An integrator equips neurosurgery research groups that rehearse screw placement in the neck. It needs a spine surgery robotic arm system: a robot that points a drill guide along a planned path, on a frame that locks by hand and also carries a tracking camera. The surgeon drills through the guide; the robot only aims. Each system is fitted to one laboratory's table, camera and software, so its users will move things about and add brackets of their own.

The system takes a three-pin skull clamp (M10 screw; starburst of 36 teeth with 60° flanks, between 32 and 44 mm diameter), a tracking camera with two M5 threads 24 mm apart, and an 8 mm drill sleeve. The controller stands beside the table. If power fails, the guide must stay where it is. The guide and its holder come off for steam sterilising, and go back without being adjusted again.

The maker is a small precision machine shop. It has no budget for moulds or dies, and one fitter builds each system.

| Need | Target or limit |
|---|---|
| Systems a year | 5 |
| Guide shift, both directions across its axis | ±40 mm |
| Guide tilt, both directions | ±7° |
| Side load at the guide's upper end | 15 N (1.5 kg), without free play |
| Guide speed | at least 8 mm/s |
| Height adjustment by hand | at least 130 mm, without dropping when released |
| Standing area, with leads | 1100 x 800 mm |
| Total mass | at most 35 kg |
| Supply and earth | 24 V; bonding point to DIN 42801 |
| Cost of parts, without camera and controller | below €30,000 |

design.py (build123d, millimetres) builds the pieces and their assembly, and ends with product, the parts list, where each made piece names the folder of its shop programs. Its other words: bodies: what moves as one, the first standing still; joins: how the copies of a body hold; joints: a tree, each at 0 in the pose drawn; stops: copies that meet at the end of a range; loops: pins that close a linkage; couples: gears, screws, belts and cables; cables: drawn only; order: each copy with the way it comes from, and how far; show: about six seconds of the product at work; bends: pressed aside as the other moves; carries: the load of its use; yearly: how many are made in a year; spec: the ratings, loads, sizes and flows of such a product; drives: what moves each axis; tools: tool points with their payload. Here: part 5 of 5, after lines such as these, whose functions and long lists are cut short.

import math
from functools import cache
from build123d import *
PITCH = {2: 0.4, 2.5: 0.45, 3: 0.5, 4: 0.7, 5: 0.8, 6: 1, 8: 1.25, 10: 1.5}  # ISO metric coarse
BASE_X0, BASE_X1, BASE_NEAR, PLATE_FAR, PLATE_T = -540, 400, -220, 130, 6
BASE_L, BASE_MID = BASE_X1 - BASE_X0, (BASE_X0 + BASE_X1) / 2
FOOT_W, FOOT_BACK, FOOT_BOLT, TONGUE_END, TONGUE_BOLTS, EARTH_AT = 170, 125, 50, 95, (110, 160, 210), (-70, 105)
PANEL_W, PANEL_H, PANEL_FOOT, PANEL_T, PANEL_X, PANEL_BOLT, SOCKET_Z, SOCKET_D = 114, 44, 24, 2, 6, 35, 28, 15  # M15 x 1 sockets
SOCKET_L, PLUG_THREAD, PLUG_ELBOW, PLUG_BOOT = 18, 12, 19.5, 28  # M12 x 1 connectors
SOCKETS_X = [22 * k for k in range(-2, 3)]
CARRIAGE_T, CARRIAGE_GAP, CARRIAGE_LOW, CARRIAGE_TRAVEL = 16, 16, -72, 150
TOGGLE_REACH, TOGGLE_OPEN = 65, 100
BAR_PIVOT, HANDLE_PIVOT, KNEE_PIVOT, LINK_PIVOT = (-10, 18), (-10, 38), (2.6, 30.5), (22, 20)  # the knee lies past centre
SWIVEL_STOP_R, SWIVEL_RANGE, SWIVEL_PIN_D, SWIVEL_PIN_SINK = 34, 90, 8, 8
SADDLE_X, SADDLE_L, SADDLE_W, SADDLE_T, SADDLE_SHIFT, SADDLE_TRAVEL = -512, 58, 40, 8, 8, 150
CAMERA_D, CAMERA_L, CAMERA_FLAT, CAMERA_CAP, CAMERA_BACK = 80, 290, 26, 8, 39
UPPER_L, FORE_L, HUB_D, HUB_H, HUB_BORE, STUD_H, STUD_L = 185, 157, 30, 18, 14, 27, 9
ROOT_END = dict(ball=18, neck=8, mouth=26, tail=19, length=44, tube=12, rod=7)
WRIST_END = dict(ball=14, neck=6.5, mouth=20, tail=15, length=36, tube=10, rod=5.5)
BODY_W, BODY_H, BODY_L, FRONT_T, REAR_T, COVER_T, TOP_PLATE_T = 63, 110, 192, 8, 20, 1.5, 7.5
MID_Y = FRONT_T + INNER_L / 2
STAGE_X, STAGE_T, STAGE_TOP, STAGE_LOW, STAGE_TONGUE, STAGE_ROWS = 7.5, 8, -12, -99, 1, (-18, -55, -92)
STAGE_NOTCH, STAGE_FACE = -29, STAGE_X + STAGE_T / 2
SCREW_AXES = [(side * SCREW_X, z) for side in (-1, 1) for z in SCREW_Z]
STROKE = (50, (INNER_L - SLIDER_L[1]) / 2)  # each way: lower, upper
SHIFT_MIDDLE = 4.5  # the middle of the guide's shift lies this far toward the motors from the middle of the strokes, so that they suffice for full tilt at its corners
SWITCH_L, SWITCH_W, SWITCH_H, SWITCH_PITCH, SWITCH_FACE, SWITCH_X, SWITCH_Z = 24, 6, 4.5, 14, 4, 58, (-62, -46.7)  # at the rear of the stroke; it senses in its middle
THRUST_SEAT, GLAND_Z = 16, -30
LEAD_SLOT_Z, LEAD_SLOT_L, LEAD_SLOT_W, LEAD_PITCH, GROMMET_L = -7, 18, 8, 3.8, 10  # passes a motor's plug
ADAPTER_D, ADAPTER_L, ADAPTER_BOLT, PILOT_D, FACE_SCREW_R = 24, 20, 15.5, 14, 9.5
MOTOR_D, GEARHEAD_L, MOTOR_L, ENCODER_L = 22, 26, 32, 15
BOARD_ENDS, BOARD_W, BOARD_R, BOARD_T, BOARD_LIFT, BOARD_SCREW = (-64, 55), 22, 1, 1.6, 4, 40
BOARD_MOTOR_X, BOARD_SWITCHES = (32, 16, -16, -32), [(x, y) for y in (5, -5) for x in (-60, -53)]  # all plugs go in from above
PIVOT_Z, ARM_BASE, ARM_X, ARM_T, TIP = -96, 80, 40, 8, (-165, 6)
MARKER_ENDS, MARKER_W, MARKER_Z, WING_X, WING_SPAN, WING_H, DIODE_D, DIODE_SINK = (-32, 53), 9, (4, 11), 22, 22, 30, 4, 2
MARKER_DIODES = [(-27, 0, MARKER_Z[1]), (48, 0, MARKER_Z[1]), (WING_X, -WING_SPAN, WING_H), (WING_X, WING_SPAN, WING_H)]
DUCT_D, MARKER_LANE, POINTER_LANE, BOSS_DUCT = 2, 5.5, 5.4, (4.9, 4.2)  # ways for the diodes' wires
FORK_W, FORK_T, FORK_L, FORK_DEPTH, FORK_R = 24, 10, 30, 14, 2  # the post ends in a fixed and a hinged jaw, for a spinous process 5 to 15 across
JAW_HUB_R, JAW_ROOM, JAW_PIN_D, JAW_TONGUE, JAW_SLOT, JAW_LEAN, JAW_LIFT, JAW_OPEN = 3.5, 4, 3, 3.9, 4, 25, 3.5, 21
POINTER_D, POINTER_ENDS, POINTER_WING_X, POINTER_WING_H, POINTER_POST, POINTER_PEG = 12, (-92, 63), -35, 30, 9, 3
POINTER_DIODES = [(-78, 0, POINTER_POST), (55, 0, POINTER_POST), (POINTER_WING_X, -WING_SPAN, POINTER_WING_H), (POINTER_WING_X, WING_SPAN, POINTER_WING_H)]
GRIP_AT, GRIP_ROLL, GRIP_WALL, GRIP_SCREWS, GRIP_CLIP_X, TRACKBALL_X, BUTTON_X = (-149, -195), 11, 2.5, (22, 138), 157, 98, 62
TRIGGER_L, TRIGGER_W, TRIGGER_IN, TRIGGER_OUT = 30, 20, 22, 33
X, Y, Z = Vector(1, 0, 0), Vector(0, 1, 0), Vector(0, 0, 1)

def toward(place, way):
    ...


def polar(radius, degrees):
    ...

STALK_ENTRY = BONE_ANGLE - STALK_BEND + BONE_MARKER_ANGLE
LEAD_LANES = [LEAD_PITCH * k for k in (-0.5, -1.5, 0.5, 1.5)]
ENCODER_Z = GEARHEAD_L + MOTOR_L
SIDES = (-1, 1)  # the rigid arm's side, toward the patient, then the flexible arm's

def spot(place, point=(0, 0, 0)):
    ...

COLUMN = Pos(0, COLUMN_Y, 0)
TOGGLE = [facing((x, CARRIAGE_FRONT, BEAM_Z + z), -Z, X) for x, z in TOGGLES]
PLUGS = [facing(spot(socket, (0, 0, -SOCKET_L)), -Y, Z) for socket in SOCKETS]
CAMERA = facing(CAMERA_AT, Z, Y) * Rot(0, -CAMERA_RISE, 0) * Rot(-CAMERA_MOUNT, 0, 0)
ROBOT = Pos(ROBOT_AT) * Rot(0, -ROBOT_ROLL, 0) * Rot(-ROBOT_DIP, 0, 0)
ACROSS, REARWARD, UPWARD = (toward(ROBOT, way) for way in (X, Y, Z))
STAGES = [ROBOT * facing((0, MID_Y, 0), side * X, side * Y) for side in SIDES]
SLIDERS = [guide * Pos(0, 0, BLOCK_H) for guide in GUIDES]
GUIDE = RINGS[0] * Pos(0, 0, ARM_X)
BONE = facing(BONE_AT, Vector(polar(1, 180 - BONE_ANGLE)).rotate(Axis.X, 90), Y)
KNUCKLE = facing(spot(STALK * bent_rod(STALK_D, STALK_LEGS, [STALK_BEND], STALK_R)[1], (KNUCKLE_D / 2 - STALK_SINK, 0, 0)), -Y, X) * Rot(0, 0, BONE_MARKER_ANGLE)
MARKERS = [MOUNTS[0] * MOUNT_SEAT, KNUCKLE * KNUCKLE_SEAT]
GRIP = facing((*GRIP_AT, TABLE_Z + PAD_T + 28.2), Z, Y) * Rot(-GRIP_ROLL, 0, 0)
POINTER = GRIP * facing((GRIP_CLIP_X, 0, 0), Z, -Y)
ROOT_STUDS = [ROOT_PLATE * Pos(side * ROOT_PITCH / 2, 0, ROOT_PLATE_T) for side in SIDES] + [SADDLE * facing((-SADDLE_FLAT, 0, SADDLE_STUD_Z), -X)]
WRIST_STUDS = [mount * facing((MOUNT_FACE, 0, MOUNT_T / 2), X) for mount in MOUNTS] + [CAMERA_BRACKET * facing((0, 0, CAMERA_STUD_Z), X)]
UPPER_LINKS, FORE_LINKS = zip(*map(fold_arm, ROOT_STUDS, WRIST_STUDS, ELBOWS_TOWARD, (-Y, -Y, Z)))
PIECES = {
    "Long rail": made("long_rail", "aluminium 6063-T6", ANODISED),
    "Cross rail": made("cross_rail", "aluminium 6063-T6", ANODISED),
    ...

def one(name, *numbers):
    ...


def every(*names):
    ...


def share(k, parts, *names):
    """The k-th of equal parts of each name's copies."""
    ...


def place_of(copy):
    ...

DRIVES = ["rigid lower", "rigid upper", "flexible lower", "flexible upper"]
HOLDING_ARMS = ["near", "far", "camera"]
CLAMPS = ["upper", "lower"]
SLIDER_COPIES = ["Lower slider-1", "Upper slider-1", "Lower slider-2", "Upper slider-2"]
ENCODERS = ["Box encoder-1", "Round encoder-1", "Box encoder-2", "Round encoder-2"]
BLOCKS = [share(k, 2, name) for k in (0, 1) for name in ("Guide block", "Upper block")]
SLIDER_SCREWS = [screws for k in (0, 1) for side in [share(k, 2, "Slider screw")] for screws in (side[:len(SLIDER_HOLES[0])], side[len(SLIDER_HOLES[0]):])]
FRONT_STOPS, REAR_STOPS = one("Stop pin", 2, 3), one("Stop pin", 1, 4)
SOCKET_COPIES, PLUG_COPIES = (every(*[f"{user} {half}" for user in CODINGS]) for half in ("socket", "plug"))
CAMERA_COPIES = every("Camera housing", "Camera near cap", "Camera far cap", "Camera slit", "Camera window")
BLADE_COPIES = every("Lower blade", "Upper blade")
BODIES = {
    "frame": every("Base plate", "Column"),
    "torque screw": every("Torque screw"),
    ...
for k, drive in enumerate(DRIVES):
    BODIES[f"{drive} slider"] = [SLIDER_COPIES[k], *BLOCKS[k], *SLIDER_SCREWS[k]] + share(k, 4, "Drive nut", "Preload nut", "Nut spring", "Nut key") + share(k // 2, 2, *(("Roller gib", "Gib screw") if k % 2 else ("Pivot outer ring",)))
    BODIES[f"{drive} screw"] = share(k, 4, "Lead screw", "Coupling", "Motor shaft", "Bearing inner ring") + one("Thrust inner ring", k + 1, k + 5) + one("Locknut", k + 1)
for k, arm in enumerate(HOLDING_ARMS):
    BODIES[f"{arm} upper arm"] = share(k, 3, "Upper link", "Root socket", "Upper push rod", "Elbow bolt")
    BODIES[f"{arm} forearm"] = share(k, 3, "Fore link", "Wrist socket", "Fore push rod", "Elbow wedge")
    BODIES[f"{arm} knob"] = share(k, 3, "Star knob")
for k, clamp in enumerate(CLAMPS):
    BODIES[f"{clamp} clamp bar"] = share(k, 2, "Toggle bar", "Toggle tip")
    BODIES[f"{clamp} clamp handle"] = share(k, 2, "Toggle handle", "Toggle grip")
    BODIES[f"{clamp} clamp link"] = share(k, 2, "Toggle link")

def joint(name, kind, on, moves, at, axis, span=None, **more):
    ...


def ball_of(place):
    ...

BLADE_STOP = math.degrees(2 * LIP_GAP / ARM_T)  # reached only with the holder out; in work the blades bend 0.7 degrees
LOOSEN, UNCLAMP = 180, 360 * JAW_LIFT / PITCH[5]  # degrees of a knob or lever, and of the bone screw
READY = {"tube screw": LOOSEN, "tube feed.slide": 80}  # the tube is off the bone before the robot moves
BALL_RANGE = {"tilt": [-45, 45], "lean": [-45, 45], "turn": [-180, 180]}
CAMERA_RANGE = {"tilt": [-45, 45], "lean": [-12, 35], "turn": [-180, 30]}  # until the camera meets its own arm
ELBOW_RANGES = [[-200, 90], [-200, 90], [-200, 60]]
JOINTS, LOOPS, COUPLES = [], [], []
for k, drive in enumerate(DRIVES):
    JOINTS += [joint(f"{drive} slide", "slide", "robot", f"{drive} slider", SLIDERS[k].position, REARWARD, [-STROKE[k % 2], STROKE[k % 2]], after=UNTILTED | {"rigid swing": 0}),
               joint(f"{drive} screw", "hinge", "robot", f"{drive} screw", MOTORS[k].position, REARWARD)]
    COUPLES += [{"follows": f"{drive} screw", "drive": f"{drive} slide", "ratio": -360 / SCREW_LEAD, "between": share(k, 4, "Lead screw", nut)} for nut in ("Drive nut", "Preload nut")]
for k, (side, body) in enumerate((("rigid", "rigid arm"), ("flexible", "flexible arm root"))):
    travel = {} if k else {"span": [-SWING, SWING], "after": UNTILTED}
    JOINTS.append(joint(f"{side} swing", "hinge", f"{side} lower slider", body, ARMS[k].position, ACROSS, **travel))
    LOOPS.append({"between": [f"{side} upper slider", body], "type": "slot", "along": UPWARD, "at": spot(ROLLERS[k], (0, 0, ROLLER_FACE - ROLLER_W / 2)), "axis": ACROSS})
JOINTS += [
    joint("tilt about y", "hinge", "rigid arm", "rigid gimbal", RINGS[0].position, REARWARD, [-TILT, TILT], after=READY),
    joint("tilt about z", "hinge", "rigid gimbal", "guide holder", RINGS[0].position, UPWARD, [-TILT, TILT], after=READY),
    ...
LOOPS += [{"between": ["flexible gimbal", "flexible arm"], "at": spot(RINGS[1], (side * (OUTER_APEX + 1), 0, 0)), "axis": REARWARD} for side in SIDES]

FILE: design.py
for k, arm in enumerate(HOLDING_ARMS):
    free, axis = {f"{arm} knob": LOOSEN}, toward(FORE_LINKS[k], Z)
    JOINTS += [joint(f"{arm} root", "ball", "camera slider" if k == 2 else "carriage", f"{arm} upper arm", ball_of(ROOT_STUDS[k]), -toward(UPPER_LINKS[k], X), BALL_RANGE, after=free, holds_by=share(k, 3, "Root socket", "Root ball")),
               joint(f"{arm} elbow", "hinge", f"{arm} upper arm", f"{arm} forearm", FORE_LINKS[k].position, axis, ELBOW_RANGES[k], after=free, holds_by=share(k, 3, "Upper link", "Fore link")),
               joint(f"{arm} knob", "screw", f"{arm} upper arm", f"{arm} knob", FORE_LINKS[k].position, axis, [0, LOOSEN], pitch=PITCH[8])]
    if arm == "far":
        LOOPS.append({"between": ["far forearm", "robot"], "type": "ball", "at": ball_of(WRIST_STUDS[k]), "axis": ACROSS})
    else:
        JOINTS.append(joint(f"{arm} wrist", "ball", f"{arm} forearm", "camera" if k else "robot", ball_of(WRIST_STUDS[k]), -toward(WRIST_STUDS[k], Z), CAMERA_RANGE if k else BALL_RANGE, after=free, holds_by=share(k, 3, "Wrist socket", "Wrist ball")))
for k, clamp in enumerate(CLAMPS):
    pin, axis = lambda point: spot(TOGGLE[k], point), toward(TOGGLE[k], Z)
    JOINTS += [joint(f"{clamp} clamp bar", "hinge", "carriage", f"{clamp} clamp bar", pin(BAR_PIVOT), axis),
               joint(f"{clamp} clamp", "hinge", f"{clamp} clamp bar", f"{clamp} clamp handle", pin(HANDLE_PIVOT), axis, [0, TOGGLE_OPEN]),
               joint(f"{clamp} clamp link", "hinge", "carriage", f"{clamp} clamp link", pin(LINK_PIVOT), axis)]
    LOOPS.append({"between": [f"{clamp} clamp link", f"{clamp} clamp handle"], "at": pin(KNEE_PIVOT), "axis": axis})

STOP_PAIRS = [("carriage", 0, "Runner-1", "Buffer-1"), ("carriage", -CARRIAGE_TRAVEL, "Runner-1", "Buffer-2"), ("camera slide", 0, "Slider nut-1", "Stop nut-2"), ("camera slide", SADDLE_TRAVEL, "Slider nut-1", "Stop nut-3"),
              ("boom swivel", 0, "Boom head-1", "Swivel pin-1"), ("boom swivel", -SWIVEL_RANGE, "Boom head-1", "Swivel pin-1"), ("tube feed.slide", 0, "Tube stop-1", "Guide holder-1"),
              ("bone screw", 0, "Bone screw-1", "Bone jaw-1"), ("bone screw", UNCLAMP, "Bone screw-1", "Bone post-1"), ("bone jaw", JAW_OPEN, "Bone jaw-1", "Bone post-1"),
              ("blades", -BLADE_STOP, "Flexible arm-1", "Flexible arm root-1"), ("blades", BLADE_STOP, "Lower strip-1", "Lower strip-2"),
              *[(f"{clamp} clamp", 0, *share(k, 2, "Toggle handle", "Toggle base")) for k, clamp in enumerate(CLAMPS)]]
for k, drive in enumerate(DRIVES):
    ends = ("Front plate-1", "Rear plate-1") if k % 2 else (FRONT_STOPS[k // 2], REAR_STOPS[k // 2])
    STOP_PAIRS += [(f"{drive} slide", side * STROKE[k % 2], SLIDER_COPIES[k], end) for side, end in zip(SIDES, ends)]

HOSTS = ["Marker-1"] * 4 + ["Marker-2"] * 4 + ["Pointer bar-1"] * 4
JOINS = [
    *[[bush, "Boom head-1", "press"] for bush in every("Pivot bush")],
    ["Swivel pin-1", "Column top-1", "press"], ["Cap pin-1", "Pivot post-1", "press"], ["Narrow cap-1", "Beam-1", "press"], ["Wide cap-1", "Beam-1", "press"],
    *[[f"Stop pin-{k + 1}", f"Stage plate-{k // 2 + 1}", "press"] for k in range(4)],
    *[[f"{name}-{k + 1}", SLIDER_COPIES[k], "press"] for name in ("Drive nut", "Nut key") for k in range(4)],
    *[[ring, screw, "press"] for ring, screw in zip(every("Bearing inner ring"), every("Lead screw"))], *[[pin, "Carriage-1", "press"] for pin in every("Shoe pin")],
    *[[f"Pivot outer ring-{k + 1}", f"Lower slider-{k // 2 + 1}", "press"] for k in range(4)],
    *[[f"Coupling-{k}", f"{shaft}-{k}", "clamp"] for shaft in ("Lead screw", "Motor shaft") for k in (1, 2, 3, 4)],
    ["Roller-1", "Roller pin-1", "press"], ["Roller-2", "Roller pin-2", "press"],
    ["Trunnion-1", "Rigid arm-1", "press"], ["Trunnion-2", "Flexible arm-1", "press"],
    *[[pin, host, "press"] for k, host in enumerate(("Flexible arm-1", "Flexible arm root-1")) for pin in share(k, 2, "Blade dowel")],
    *[["Crossbar-1", mount, "glue"] for mount in every("Arm mount")], ["Lead grommet-1", "Rear plate-1", "press"], *[[*share(k, 2, "Marker foot", "Marker"), "glue"] for k in (0, 1)],
    *[[nut, shaft, "glue"] for nut, shaft in zip(every("Locknut", "Pivot nut"), every("Lead screw", "Pivot pin"))], ["Holder nut-1", "Guide holder-1", "glue"], ["Cap screw-1", "Pivot post-1", "glue"],  # thread lock
    *[[screw, f"{host}-{k + 1}", "glue"] for name, host in (("Ring screw", "Gimbal ring"), ("Gib screw", "Upper slider"), ("Gimbal nut", "Gimbal screw")) for k in (0, 1) for screw in share(k, 2, name)],  # thread lock
    ["Tube head-1", "Guide tube-1", "press"], ["Tube stop-1", "Guide tube-1", "press"], *[[liner, "Guide tube-1", "press"] for liner in every("Tube liner")], ["Drill sleeve-1", "Guide tube-1", "rests"],
    *[[lamp, host, "glue"] for lamp, host in zip(every("Infrared diode"), HOSTS)],
    ["Marker stalk-1", "Bone post-1", "weld"], ["Marker stalk-1", "Marker knuckle-1", "weld"], ["Jaw pin-1", "Bone jaw-1", "press"],
    ["Pointer core-1", "Pointer bar-1", "glue"], ["Pointer tip-1", "Pointer core-1", "glue"], ["Pointer point-1", "Pointer tip-1", "glue"], ["Pointer bar-1", "Pointer clip-1", "snap"], ["Pointer clip-1", "Controller bottom-1", "glue"],
    ["Trackball-1", "Controller top-1", "glue"], ["Controller button-1", "Controller top-1", "glue"], ["Controller switch-1", "Controller bottom-1", "glue"],
    ["Controller cell-1", "Controller bottom-1", "glue"], ["Controller radio-1", "Controller bottom-1", "glue"], ["Controller coil-1", "Controller bottom-1", "glue"],
    ["Table pad-1", "Base plate-1", "rests"], ["Controller bottom-1", "Table pad-1", "rests"], ["Pin rocker-1", "Spine model-1", "clamp"],
]


# ---------------------------------------------------------------- order of assembly
def put(names, way=Z, travel=60, **more):
    return [{"put": [names] if isinstance(names, str) else names, "from": way, "travel": travel, **more}]


def lead(names, *moves):
    return [{"put": [names] if isinstance(names, str) else names, "path": list(moves)}]


def fit(names, way=Z, travel=60):
    """Each copy goes in along its own axis; those that point the same way share a step."""
    steps = {}
    for copy in names:
        out = toward(place_of(copy), way)
        steps.setdefault(tuple(round(v, 3) + 0 for v in out), put([], out, travel)[0])["put"].append(copy)
    return list(steps.values())


def aside(name, *steps):
    return [{"group": name, "steps": [step for some in steps for step in some]}]


def slid_on(k):
    """A side cover goes on by its keyhole over the pivot pin's flange, and slides home."""
    out = SIDES[k] * ACROSS
    return lead(f"Side cover-{k + 1}", out * COVER_T, REARWARD * STROKE[0], out * 40)


ORDER = []
for k in (0, 1):
    ORDER += aside(f"roller {k + 1}", put(f"Roller pin-{k + 1}"), fit([f"Roller-{k + 1}"], -Z, 20))
for k, drive in enumerate(DRIVES):
    out, along, side = toward(SLIDERS[k], Z), toward(SLIDERS[k], X), k // 2
    gib = put(f"Roller gib-{side + 1}", out, 20) + put(f"@roller {side + 1}", out, 20) + fit(share(side, 2, "Gib screw"), Z, 20)
    pivot = [*put(share(2 * side, 4, "Pivot outer ring", "Pivot inner ring"), out, 30), *put(f"Pivot spacer-{side + 1}", -out, 30), *put(share(2 * side + 1, 4, "Pivot outer ring", "Pivot inner ring"), -out, 30),
             *fit([f"Pivot pin-{side + 1}"]), *fit([f"Pivot nut-{side + 1}"])]
    ORDER += aside(f"{drive} slider", put(SLIDER_COPIES[k]), *[put(f"{name}-{k + 1}", along, 40) for name in ("Drive nut", "Nut spring", "Preload nut")], fit(share(k, 4, "Nut key")), gib if k % 2 else pivot)
    ORDER += aside(f"{drive} motor", put(share(k, 4, "Gearhead", "Motor", "Motor shaft")), put(f"Coupling-{k + 1}", -REARWARD, 30), put(f"Motor adapter-{k + 1}", -REARWARD, 40), fit(share(k, 4, "Face screw")))
for k in (0, 1):
    out = toward(STAGES[k], Z)
    ORDER += aside(f"stage {k + 1}", put(f"Stage plate-{k + 1}"), fit(share(k, 2, "Stop pin", "Home switch")), fit(share(k, 2, "Switch screw")), fit(share(k, 2, "Guide rail", "Upper rail")), fit(share(k, 2, "Rail screw")),
                   *[put(copy, side * toward(STAGES[k], X), 100) for side, copy in zip(SIDES, BLOCKS[2 * k])], lead(f"@{DRIVES[2 * k]} slider", REARWARD * (5 - STROKE[0]), out * 40), fit(SLIDER_SCREWS[2 * k]))
ORDER += aside("rigid arm", put("Rigid arm-1"), lead("Trunnion-1", REARWARD * -12, ACROSS * 20))
ORDER += aside("flexible tip", put("Flexible arm-1"), lead("Trunnion-2", REARWARD * -12, ACROSS * 20), fit(share(0, 2, "Blade dowel")))
ORDER += aside("flexible arm", put("Flexible arm root-1"), fit(share(1, 2, "Blade dowel")), put(BLADE_COPIES, ACROSS, 20), fit(share(1, 2, "Lower strip", "Upper strip")), fit(share(1, 2, "Blade screw")),
               put("@flexible tip", -ACROSS, 30), fit(share(0, 2, "Lower strip", "Upper strip")), fit(share(0, 2, "Blade screw")))
ORDER += aside("upper gimbal", put("Gimbal ring-2"), put("Gimbal sleeve-1", ACROSS, 30), fit(share(1, 2, "Ring screw"), Z, 20))
ORDER += aside("holder", put("Guide holder-1"), put("Drag ring-1", -ACROSS, 20), put("Gimbal ring-1", -ACROSS, 30), fit(share(0, 2, "Ring screw"), Z, 20), put("@upper gimbal", ACROSS, 40), put("Holder nut-1", ACROSS, 20))
ORDER += aside("tube", put("Guide tube-1"), put("Tube stop-1", -ACROSS, 210), put("Tube head-1", ACROSS, 40), fit(every("Tube liner"), Z, 20), put("Drill sleeve-1", ACROSS, 330))
for k in (0, 1):
    ORDER += aside(f"marker {k + 1}", put(f"Marker-{k + 1}"), fit(share(k, 3, "Infrared diode"), Z, 30), fit([f"Marker foot-{k + 1}"], -Z, 30))
ORDER += aside("pointer", put("Pointer bar-1"), fit(share(2, 3, "Infrared diode"), Z, 30), fit(every("Pointer core"), -Z, 150), fit(every("Pointer tip"), X, 30), fit(every("Pointer point"), Z, 20))
ORDER += aside(
    "robot", put("Rear plate-1"), put("@stage 1", -REARWARD, 30), put("@stage 2", -REARWARD, 30), fit(every("Rear screw")), fit(every("Cable gland")),
    *[put(share(k, 2, "Thrust outer ring", "Thrust inner ring"), REARWARD, 30) for k in (0, 1)], put(every("Lead screw"), -REARWARD, 220), put(every("Locknut"), REARWARD, 30),
    *[put(f"@{drive} motor", REARWARD, 40) for drive in DRIVES], fit(every("Adapter screw"), Z, 100), put("Lead grommet-1", REARWARD, 120), fit(ENCODERS), fit(every("Encoder screw")),
    put(every("Upper block"), -REARWARD, 120), *[put(f"@{drive} slider", -REARWARD, 120) for drive in DRIVES[1::2]], fit(SLIDER_SCREWS[1] + SLIDER_SCREWS[3]), put(every("Bearing outer ring", "Bearing inner ring"), -REARWARD, 20),
    put(every("Board spacer"), UPWARD), put("Connector board-1", UPWARD), fit(every("Board screw")),
    put("Arm mount-2", -REARWARD, 190), fit(share(1, 2, "Lug screw")), put("Crossbar-1", -REARWARD, 200), put("Arm mount-1", -REARWARD, 40), put("Front plate-1", -REARWARD, 40), fit(every("Front screw") + share(0, 2, "Lug screw")),
    slid_on(0), fit(share(0, 2, "Cover screw")[3:]), put("Top plate-1", ACROSS, 90), slid_on(1), fit(share(0, 2, "Cover screw")[:3] + share(1, 2, "Cover screw")), put("Bottom cover-1", -UPWARD), fit(every("Bottom screw")),
    put("@rigid arm", -ACROSS), put("@flexible arm", ACROSS), fit(every("Pivot screw", "Roller screw")), lead("@holder", REARWARD * -1.1, ACROSS * 130), fit(every("Gimbal screw"), Z, 20),
    *[fit(every("Gimbal nut")[k::2], Z, 20) for k in (0, 1)], put("@marker 1", UPWARD), fit(["Marker screw-1"]))
ORDER += aside("carriage", put("Carriage-1"), put("Beam-1", -Y), fit(every("Beam screw")), fit(every("Shoe pin")), put(every("Brake shoe"), Y, 30), put(every("Root nut"), -Y, 130), put("Root plate-1", -X), fit(every("Root screw")),
               *[put(share(k, 2, "Toggle base", "Toggle bar", "Toggle tip", "Toggle link", "Toggle handle", "Toggle grip"), -Y, 220) for k in (0, 1)], fit(every("Toggle screw"), Z, 220))
ORDER += aside("column top", put("Column top-1"), fit(every("Swivel pin")), put("Pivot post-1"), fit(every("Post screw")), fit(every("Cap pin")), fit(["Buffer-1"]))
ORDER += aside("boom", put("Boom-1"), put("Boom flange-1", X), fit(every("Boom screw")), put("Boom head-1", X), fit(every("Flange screw")), fit(every("Pivot bush"), -Z),
               put(["Stop nut-3"], -X, 260), fit(["Stop screw-2"]), put("Slider nut-1", -X, 80), put("Stop nut-2", -X), fit(["Stop screw-1"]), put("Camera slider-1"), put("Clamp lever-1", Z, 70))
ORDER += aside("camera", put(CAMERA_COPIES), fit(every("Camera bracket")), fit(every("Camera screw")))
ORDER += aside("controller top", put("Controller top-1"), fit(every("Trackball", "Controller button")))
ORDER += aside("controller", put("Controller bottom-1"), fit(every("Controller cell", "Controller radio", "Controller switch", "Controller coil", "Pointer clip")), put("@controller top", toward(GRIP, Z)),
               fit(every("Controller screw")), put("@pointer", toward(POINTER, Y)))
ORDER += aside("stalk", put("Marker stalk-1"), put("Bone post-1", -toward(BONE, Z)), put("Marker knuckle-1", toward(KNUCKLE, -Vector(polar(1, -STALK_ENTRY))), 30),
               fit(every("Bone screw"), -Z, 40), fit(every("Bone jaw"), X, 30), fit(every("Jaw pin"), Z, 20))
ORDER += aside("base plate", put("Base plate-1"), fit(every("Bracket screw")))
ORDER += aside("column", put("Column-1"), put("Column foot-1", -Z), fit(share(0, 2, "Column screw")))
ORDER += [
    *put("Long rail-1"), *put(every("Cross rail"), Y), *put(one("Plate nut", 1, 2, 3, 4, 5, 6) + every("Upright nut") + every("Foot nut")[-3:], Y, 420), *put("Long rail-2", Y), *fit(every("Frame washer")), *fit(every("Frame screw")),
    *put(one("Plate nut", 7, 8, 9) + every("Foot nut")[:-3], X, BASE_L + 20), *fit(every("Rubber foot")), *put("@base plate"), *fit(every("Plate screw")), *put("Upright pin-1"),
    *put("@column", Y, 200), *fit(every("Foot screw")), *put("Socket panel-1"), *fit(every("Panel washer")), *fit(every("Panel screw") + every("Earth pin")),
    *fit(SOCKET_COPIES), *fit(every("Socket washer"), Z, 30), *fit(every("Socket nut"), Z, 30), *lead(PLUG_COPIES, Y * -12, Z * 80),
    *put(["Stop nut-1"] + every("Track nut"), Z, 280), *fit(every("Track")), *fit(every("Track screw") + ["Buffer-2"]), *put("Runner-1", Z, 70), *put("@column top"), *fit(share(1, 2, "Column screw")),
    *put("@carriage", -Y), *fit(every("Runner screw"), Z, 200), *put("Narrow cap-1", -Y), *put("Wide cap-1", -Y), *put(every("Strut cylinder", "Strut rod")), *put("Strut arm-1"), *fit(every("Strut screw")),
    *put("@boom", Z, 100), *put("Pivot cap-1"), *fit(every("Cap spring")), *fit(every("Cap screw")),
    *put("Angle bracket-1"), *fit(every("Bracket washer")), *fit(every("Bracket nut")), *put(["Skull clamp-1", "Pin rocker-1"], -X, 100), *fit(every("Clamp screw"), Z, 100), *fit(every("Clamp nut")),
    *[step for k in range(3) for step in put(share(k, 3, "Root ball", "Root socket", "Upper link", "Upper push rod", "Fore link", "Fore push rod", "Wrist socket", "Wrist ball", "Elbow bolt", "Elbow wedge", "Star knob"), -X, 600)],
    *lead("@robot", ACROSS * -12, X * -60, Y * -500), *put("@camera", -toward(CAMERA, X), 300), *put("Table pad-1", X, 900), *lead("Spine model-1", Y * -20, Z * 12, X * 900), *put("Torque screw-1", -Y, 120),
    *lead("@stalk", -Y, toward(BONE, Z) * (FORK_DEPTH + 5), Y * -200),  # with its jaw open; the bone screw then closes it
    *put("@marker 2", toward(MARKERS[1], Z)), *fit(["Marker screw-2"]),
    *put("@tube", ACROSS, 210), *fit(every("Tube screw"), Z, 20), *put("@controller"),
]


# ---------------------------------------------------------------- cables
def via(body, place, *rows):
    """Points of a cable in a place's coordinates; a row is (point, way)."""
    return [[body, spot(place, point), toward(place, way).normalized()] for point, way in rows]


def wound(k, fore, d, *turns):
    """A lead that winds along a link of a jointed arm, toward the root; a turn is (distance from the elbow, degrees round the tube)."""
    link, end, length, side = (FORE_LINKS[k], WRIST_END, FORE_L, 1) if fore else (UPPER_LINKS[k], ROOT_END, UPPER_L, -1)
    rows = []
    for x, angle in turns:
        across = HUB_D if x < HUB_D else end["mouth"] if x > length - end["length"] - d else end["tube"]
        y, z = polar((across + d) / 2 + 1.5, angle)
        rows.append(((x, y, z + side * HUB_H / 2), -side * X))
    return via(f"{HOLDING_ARMS[k]} {'forearm' if fore else 'upper arm'}", link, *rows)


def into_socket(k):
    """Down into the boot of its plug."""
    return via("frame", PLUGS[k], *[((PLUG_BOOT + above, 0, PLUG_ELBOW), -X) for above in (26, 0)])


def round_column(k, z):
    """From beside the carriage round the column and down its back."""
    x = PANEL_X + SOCKETS_X[k]
    return via("carriage", COLUMN, ((-74, -60, z), Y)) + via("frame", COLUMN, ((-70, 30, z - 14), (0.3, 1, -0.3)), ((x, 71, z - 100), -Z), ((x, 71, 150), -Z)) + into_socket(k)


def off_floor(k, side):
    """From the floor beside the column's foot up to a plug."""
    x = side * (FOOT_W / 2 + 20)
    return via("frame", COLUMN, ((x + side * 40, 90, 4), -side * X), ((x, 96, 50), (-0.3 * side, 0, 1)), ((x - side * 36, 96, 116), -side * X)) + into_socket(k)


def down_duct(diode, lane):
    """From under a diode toward the groove of its marker."""
    start, end = Vector(diode) - DIODE_SINK * Z, Vector(diode[0], 0, lane)
    way = (end - start).normalized()
    return [(start, way), (end - way * 6, way)] if diode[1] else [(start, way)]


def cable(d, through):
    return {"d": d, "finish": "black rubber", "through": through}


# The outer cables are tied to the arms, boom and column, and the markers' leads are potted in their grooves; ties and potting are left out
HERE, BOARD_TOP = Location(), STAGE_NOTCH + BOARD_LIFT + BOARD_T
CABLES = [
    cable(6, via("robot", ROBOT, ((0, MID_Y + BOARD_ENDS[1], BOARD_TOP + 3.5), Y), ((0, BODY_L - 10, GLAND_Z), Y), ((0, BODY_L, GLAND_Z), Y), ((0, BODY_L + 96, GLAND_Z), Y),
                 ((6, BODY_L + 128, -8), Z), ((10, BODY_L + 96, 14), -Y), ((16, BODY_L + 24, 10), -Y), ((44, BODY_L - 4, 14), (1, -0.3, 0)))
          + wound(1, True, 6, (104, 30), (60, 0), (0, 0)) + wound(1, False, 6, (40, 180), (85, 200), (125, 180), (170, 180)) + round_column(1, 408)),
    cable(2.5, via("robot", MARKERS[0], (Vector(MARKER_DIODES[1]) - DIODE_SINK * Z, (1, 0, -1)), ((MARKER_ENDS[1] + 8, 0, 5.4), X))
          + wound(0, True, 2.5, (145, 190), (112, 180), (88, 130), (62, 150), (36, 180), (0, 180)) + wound(0, False, 2.5, (40, 0), (75, -50), (110, -20), (145, 0), (182, 0))
          + via("carriage", HERE, ((-70, 150, 452), Y)) + round_column(2, 440)),
    cable(6, via("camera", CAMERA, ((8, 0, CAMERA_D / 2), Z), ((34, 0, CAMERA_D / 2 + 20), X)) + wound(2, True, 6, (70, 0), (0, 0))
          + via("camera upper arm", HERE, ((-684, 332, 652), (1, 0.4, -0.6)), ((-641, 345, 608), (0.5, 0.2, -1)))
          + via("boom", HERE, ((-613, 356, 531), (0.5, 0.1, -1)), ((-570, 362, 490), (1, 0, -0.4)), ((-514, 362, 476), X), ((-440, 362, 492), (1, 0, 0.2)), ((-300, 360, 510), X), ((-110, 362, 505), (1, 0.1, -0.1)))
          + via("frame", COLUMN, ((-50, 66, 440), (0.4, 0.2, -1)), ((PANEL_X + SOCKETS_X[0], 80, 300), -Z)) + into_socket(0)),
    cable(2.5, via("frame", MARKERS[1], (Vector(MARKER_DIODES[1]) - DIODE_SINK * Z, (1, 0, -1)), ((MARKER_ENDS[1] + 4, 0, 5.4), X))
          + via("frame", HERE, ((-516, 12, 384), (1, 0.1, -0.8)), ((-492, 18, 344), (0.5, 0.3, -1)), ((-456, 62, 296), (0.2, 0.6, -1)), ((-462, 112, 190), (-0.2, 0.3, -1)), ((-470, 160, 80), (0, 0.6, -1)),
                ((-440, 245, 46), (0.5, 1, 0)), ((-380, 320, 4), (1, 0.7, 0))) + off_floor(3, -1)),
    cable(2.5, via("frame", POINTER, (Vector(POINTER_DIODES[1]) - DIODE_SINK * Z, -Z), ((POINTER_ENDS[1], 0, 0), X))
          + via("frame", HERE, ((-36, -46, 98), (1, -0.5, -0.8)), ((-24, -84, 78), (-0.1, -1, 0)), ((-41, -150, 78), (-0.15, -1, 0)), ((-54, -210, 78), (-0.1, -1, 0)), ((-56, -232, 44), -Z),
                ((-10, -240, 4), X), ((BASE_X1 - 20, -240, 4), X), ((BASE_X1 + 20, -200, 4), Y), ((BASE_X1 + 20, 240, 4), Y)) + off_floor(4, 1)),
]
for k, (x, z) in enumerate(SCREW_AXES):  # motor and encoder leads
    side, lane = math.copysign(1, x), lambda y: ((LEAD_LANES[k], y, LEAD_SLOT_Z), -Y)
    rise = [((side * 6, BODY_L + 104, height), Z) for height in (z + 16, LEAD_SLOT_Z - 14)] if k % 2 == 0 else []
    CABLES.append(cable(3, via("robot", ROBOT, ((x, BODY_L + ADAPTER_L + ENCODER_Z + ENCODER_L, z), Y), ((x - side * 9, BODY_L + 104, z + 5), (-side, 0, 0.5)), *rise,
                               *map(lane, (BODY_L + 88, BODY_L, BODY_L - REAR_T - 4, MID_Y + BOARD_MOTOR_X[k] + 11)), ((0, MID_Y + BOARD_MOTOR_X[k], BOARD_TOP + 6), -Z))))
for k, (x, y) in enumerate(BOARD_SWITCHES):  # through the stage plate's window, forward between the plates, and round the board's end
    side, z, front, riser = SIDES[k // 2], SWITCH_Z[k % 2], MID_Y + SWITCH_X - SWITCH_L / 2, MID_Y + BOARD_ENDS[0] - 10 + 2 * (k % 2)
    CABLES.append(cable(1.4, via("robot", ROBOT, *[((side * across, at, z), -Y) for across, at in ((STAGE_FACE - 2.2, front), (STAGE_FACE - 2.2, front - 8), (1.7, front - 28), (1.7, riser + 14))],
                                 ((side * 1.7, riser, STAGE_NOTCH), Z), ((side * 1.7, riser + 7, STAGE_TOP + 3), Y), ((-y, MID_Y + x, BOARD_TOP + 4.3), -Z))))
for body, place, diodes, lane in (("robot", MARKERS[0], MARKER_DIODES, MARKER_LANE), ("frame", MARKERS[1], MARKER_DIODES, MARKER_LANE), ("frame", POINTER, POINTER_DIODES, POINTER_LANE)):
    front, back, left, right = diodes
    behind = [((x, 0, lane), -X) for x in ((back[0] - 13,) if diodes is MARKER_DIODES else (back[0] - 8, left[0] + 6))]
    ahead = [((0, *BOSS_DUCT), -X)] if diodes is MARKER_DIODES else [((x, 0, lane), -X) for x in (left[0] - 6, front[0] + 8)]
    for start, between, end in ((back, behind, left), (left, [((left[0], 0, lane + 1.5), Y)], right), (right, ahead, front)):
        CABLES.append(cable(0.8, via(body, place, *down_duct(start, lane), *between, *[(point, -way) for point, way in down_duct(end, lane)[::-1]])))
for start, way, end in (((68, -4, -13), Z, (82, -4, -15)), ((68, 4, -13), Z, (82, 4, -15)), ((TRACKBALL_X, 0, 6), -Z, (104, 0, -15)), ((BUTTON_X, -3, 10), -Z, (90, -4, -15)), ((BUTTON_X, 3, 10), -Z, (90, 4, -15)),
                        ((96, -TRIGGER_IN, 0), Y, (96, -7, -15)), ((102, -TRIGGER_IN, 0), Y, (102, -7, -15)), ((GRIP_WALL + 1.2, -9, -4), X, (86, -9, -15)), ((GRIP_WALL + 1.2, 9, -4), X, (86, 9, -15))):
    CABLES.append(cable(1.2, via("frame", GRIP, (start, way), (end, -Z))))

# 14.7 mN m through 19:1 at 81% into a greased, self-locking 1 mm screw at 27% gives 385 N; one way the sprung nuts' drag takes 197 of them. 11400 rpm give 10 mm/s.
# At the drivers' limit of 0.9 A a slide stalls with 190 N that way and 387 N the other: 387 N on its roller (good for 430), 610 N on a pivot bearing (910) and 560 N on a lower block (2500)
SLIDE_RATED, SLIDE_PEAK, SLIDE_SPEED = 132, 190, 10


def motor_on(k, axis, lever=None, also=None):
    """The four slides form a differential: the controller moves shift, swing and two tilts, and the k-th motor works its axis through its slide, directly or at a lever."""
    force, speed = (lever / 1000, math.degrees(1 / lever)) if lever else (1, 1)
    return {"joint": axis, "by": share(k, 4, "Gearhead", "Motor shaft"), "rated": math.floor(10 * SLIDE_RATED * force) / 10, "peak": math.floor(10 * SLIDE_PEAK * force) / 10, "speed": round(SLIDE_SPEED * speed, 1),
            "brake": False, **({"with": also} if also else {})}


def aim(y, z, tilt_y=0, tilt_z=0):
    """The four slides' places for a shift and a tilt of the guide."""
    moves = {}
    for side, name in zip(SIDES, ("rigid", "flexible")):
        tip_y, tip_z = y + SHIFT_MIDDLE + side * ARM_X * math.sin(math.radians(tilt_z)), z - side * ARM_X * math.sin(math.radians(tilt_y))
        reach = math.hypot(*TIP)
        swing = math.asin(TIP[1] / reach) - math.asin((TIP[1] + tip_z) / reach)
        lower = tip_y + TIP[0] + math.sqrt(reach**2 - (TIP[1] + tip_z) ** 2)
        moves |= {f"{name} lower slide": round(lower, 2), f"{name} upper slide": round(lower - ARM_BASE * math.sin(swing), 2)}
    return moves


product = {
    "name": "Spine surgery robot on its passive frame",
    "yearly": 5,
    "pieces": PIECES,
    "bodies": BODIES,
    "joins": JOINS,
    "joints": JOINTS,
    "loops": LOOPS,
    "couples": COUPLES,
    "stops": [{"joint": name, "at": at, "between": pair} for name, at, *pair in STOP_PAIRS],
    "bends": [share(k, 2, "Roller gib", "Roller") for k in (0, 1)],
    "drives": [motor_on(0, "rigid lower slide"), motor_on(1, "rigid swing", ARM_BASE, "rigid lower slide"), motor_on(2, "tilt about z", 2 * ARM_X, "rigid lower slide"),
               motor_on(3, "tilt about y", 2 * ARM_X * ARM_BASE / -TIP[0], "rigid swing")],
    "tools": [{"on": "Guide holder-1", "at": GUIDE.position, "payload_kg": 1.5}],
    # Supplies, all from the controller's cabinet through the five sockets behind the column:
    #   motor rail 24 V 6 A, through a two-channel stop button and its relay to the connector board's 4 A fuse and four bridge drivers (limited to 0.9 A each); the stop button cuts this rail only
    #   logic rail 24 V 0.5 A, always live, to the board's 200 mA fuse; it feeds the four home switches (10 mA each), and the regulators for the four encoders (5 V, 40 mA each) and the processor (3.3 V)
    #   camera 5 V 0.5 A by USB; the three markers' diodes are strobed by the tracker at 50 mA
    # Socket 2 takes the screened robot cable, 8 x 0.25 mm2: two cores for the motor rail, two for the return, the logic rail, an RS-485 pair and earth. The board closes the four position loops itself;
    # a watchdog holds all bridges off unless the loops are running. A TVS array guards the pair where it enters the board.
    # From the board a 6-way lead reaches each motor and encoder, and a 3-way lead each home switch. The screws lock themselves, so there are no brakes.
    # To find home the slides run rearward, the two lower as one pair and the two upper as another, so that the guide keeps its tilt; a pair stops when both its switches are on.
    # A lower switch is on from 33 mm and an upper one from 49 mm, up to its slide's stop.
    # Earth: the cabinet's bonding lead goes on the earth pin in the column's foot. Toothed washers on bare metal join foot, panel and sockets, and the earth core ends under a board screw in the robot.
    # Socket 1 takes the camera; 3, 4 and 5 the markers of robot, vertebra and pointer. Each lead unplugs behind the panel, and each has its own coding, so no two can be exchanged.
    # The hand controller runs on its own 3.7 V cell, by radio, and charges through a coil.
    "cables": CABLES,
    "carries": [{"on": ["Guide tube-1"], "newtons": 15}],
    "order": ORDER,
    "show": [
        {"move": {"tube screw": LOOSEN}, "seconds": 0.3},
        {"move": READY, "seconds": 0.6},
        {"move": {"tube screw": 0}, "seconds": 0.3},
        {"move": aim(-40, 0), "seconds": 0.8},
        {"move": aim(40, 0), "seconds": 1},
        {"move": aim(0, 40), "seconds": 0.8},
        {"move": aim(0, -25, 7, 0), "seconds": 1},
        {"move": aim(0, 0, 0, 7), "seconds": 0.7},
        {"move": aim(-SHIFT_MIDDLE, 0), "seconds": 0.5},  # back over the drilled hole
        {"move": {"tube screw": LOOSEN}, "seconds": 0.3},
        {"move": {"tube feed.slide": 0}, "seconds": 0.6},
        {"move": {"tube screw": 0}, "seconds": 0.3},
    ],
    "spec": {"grams": 27000, "volts": 24},
}
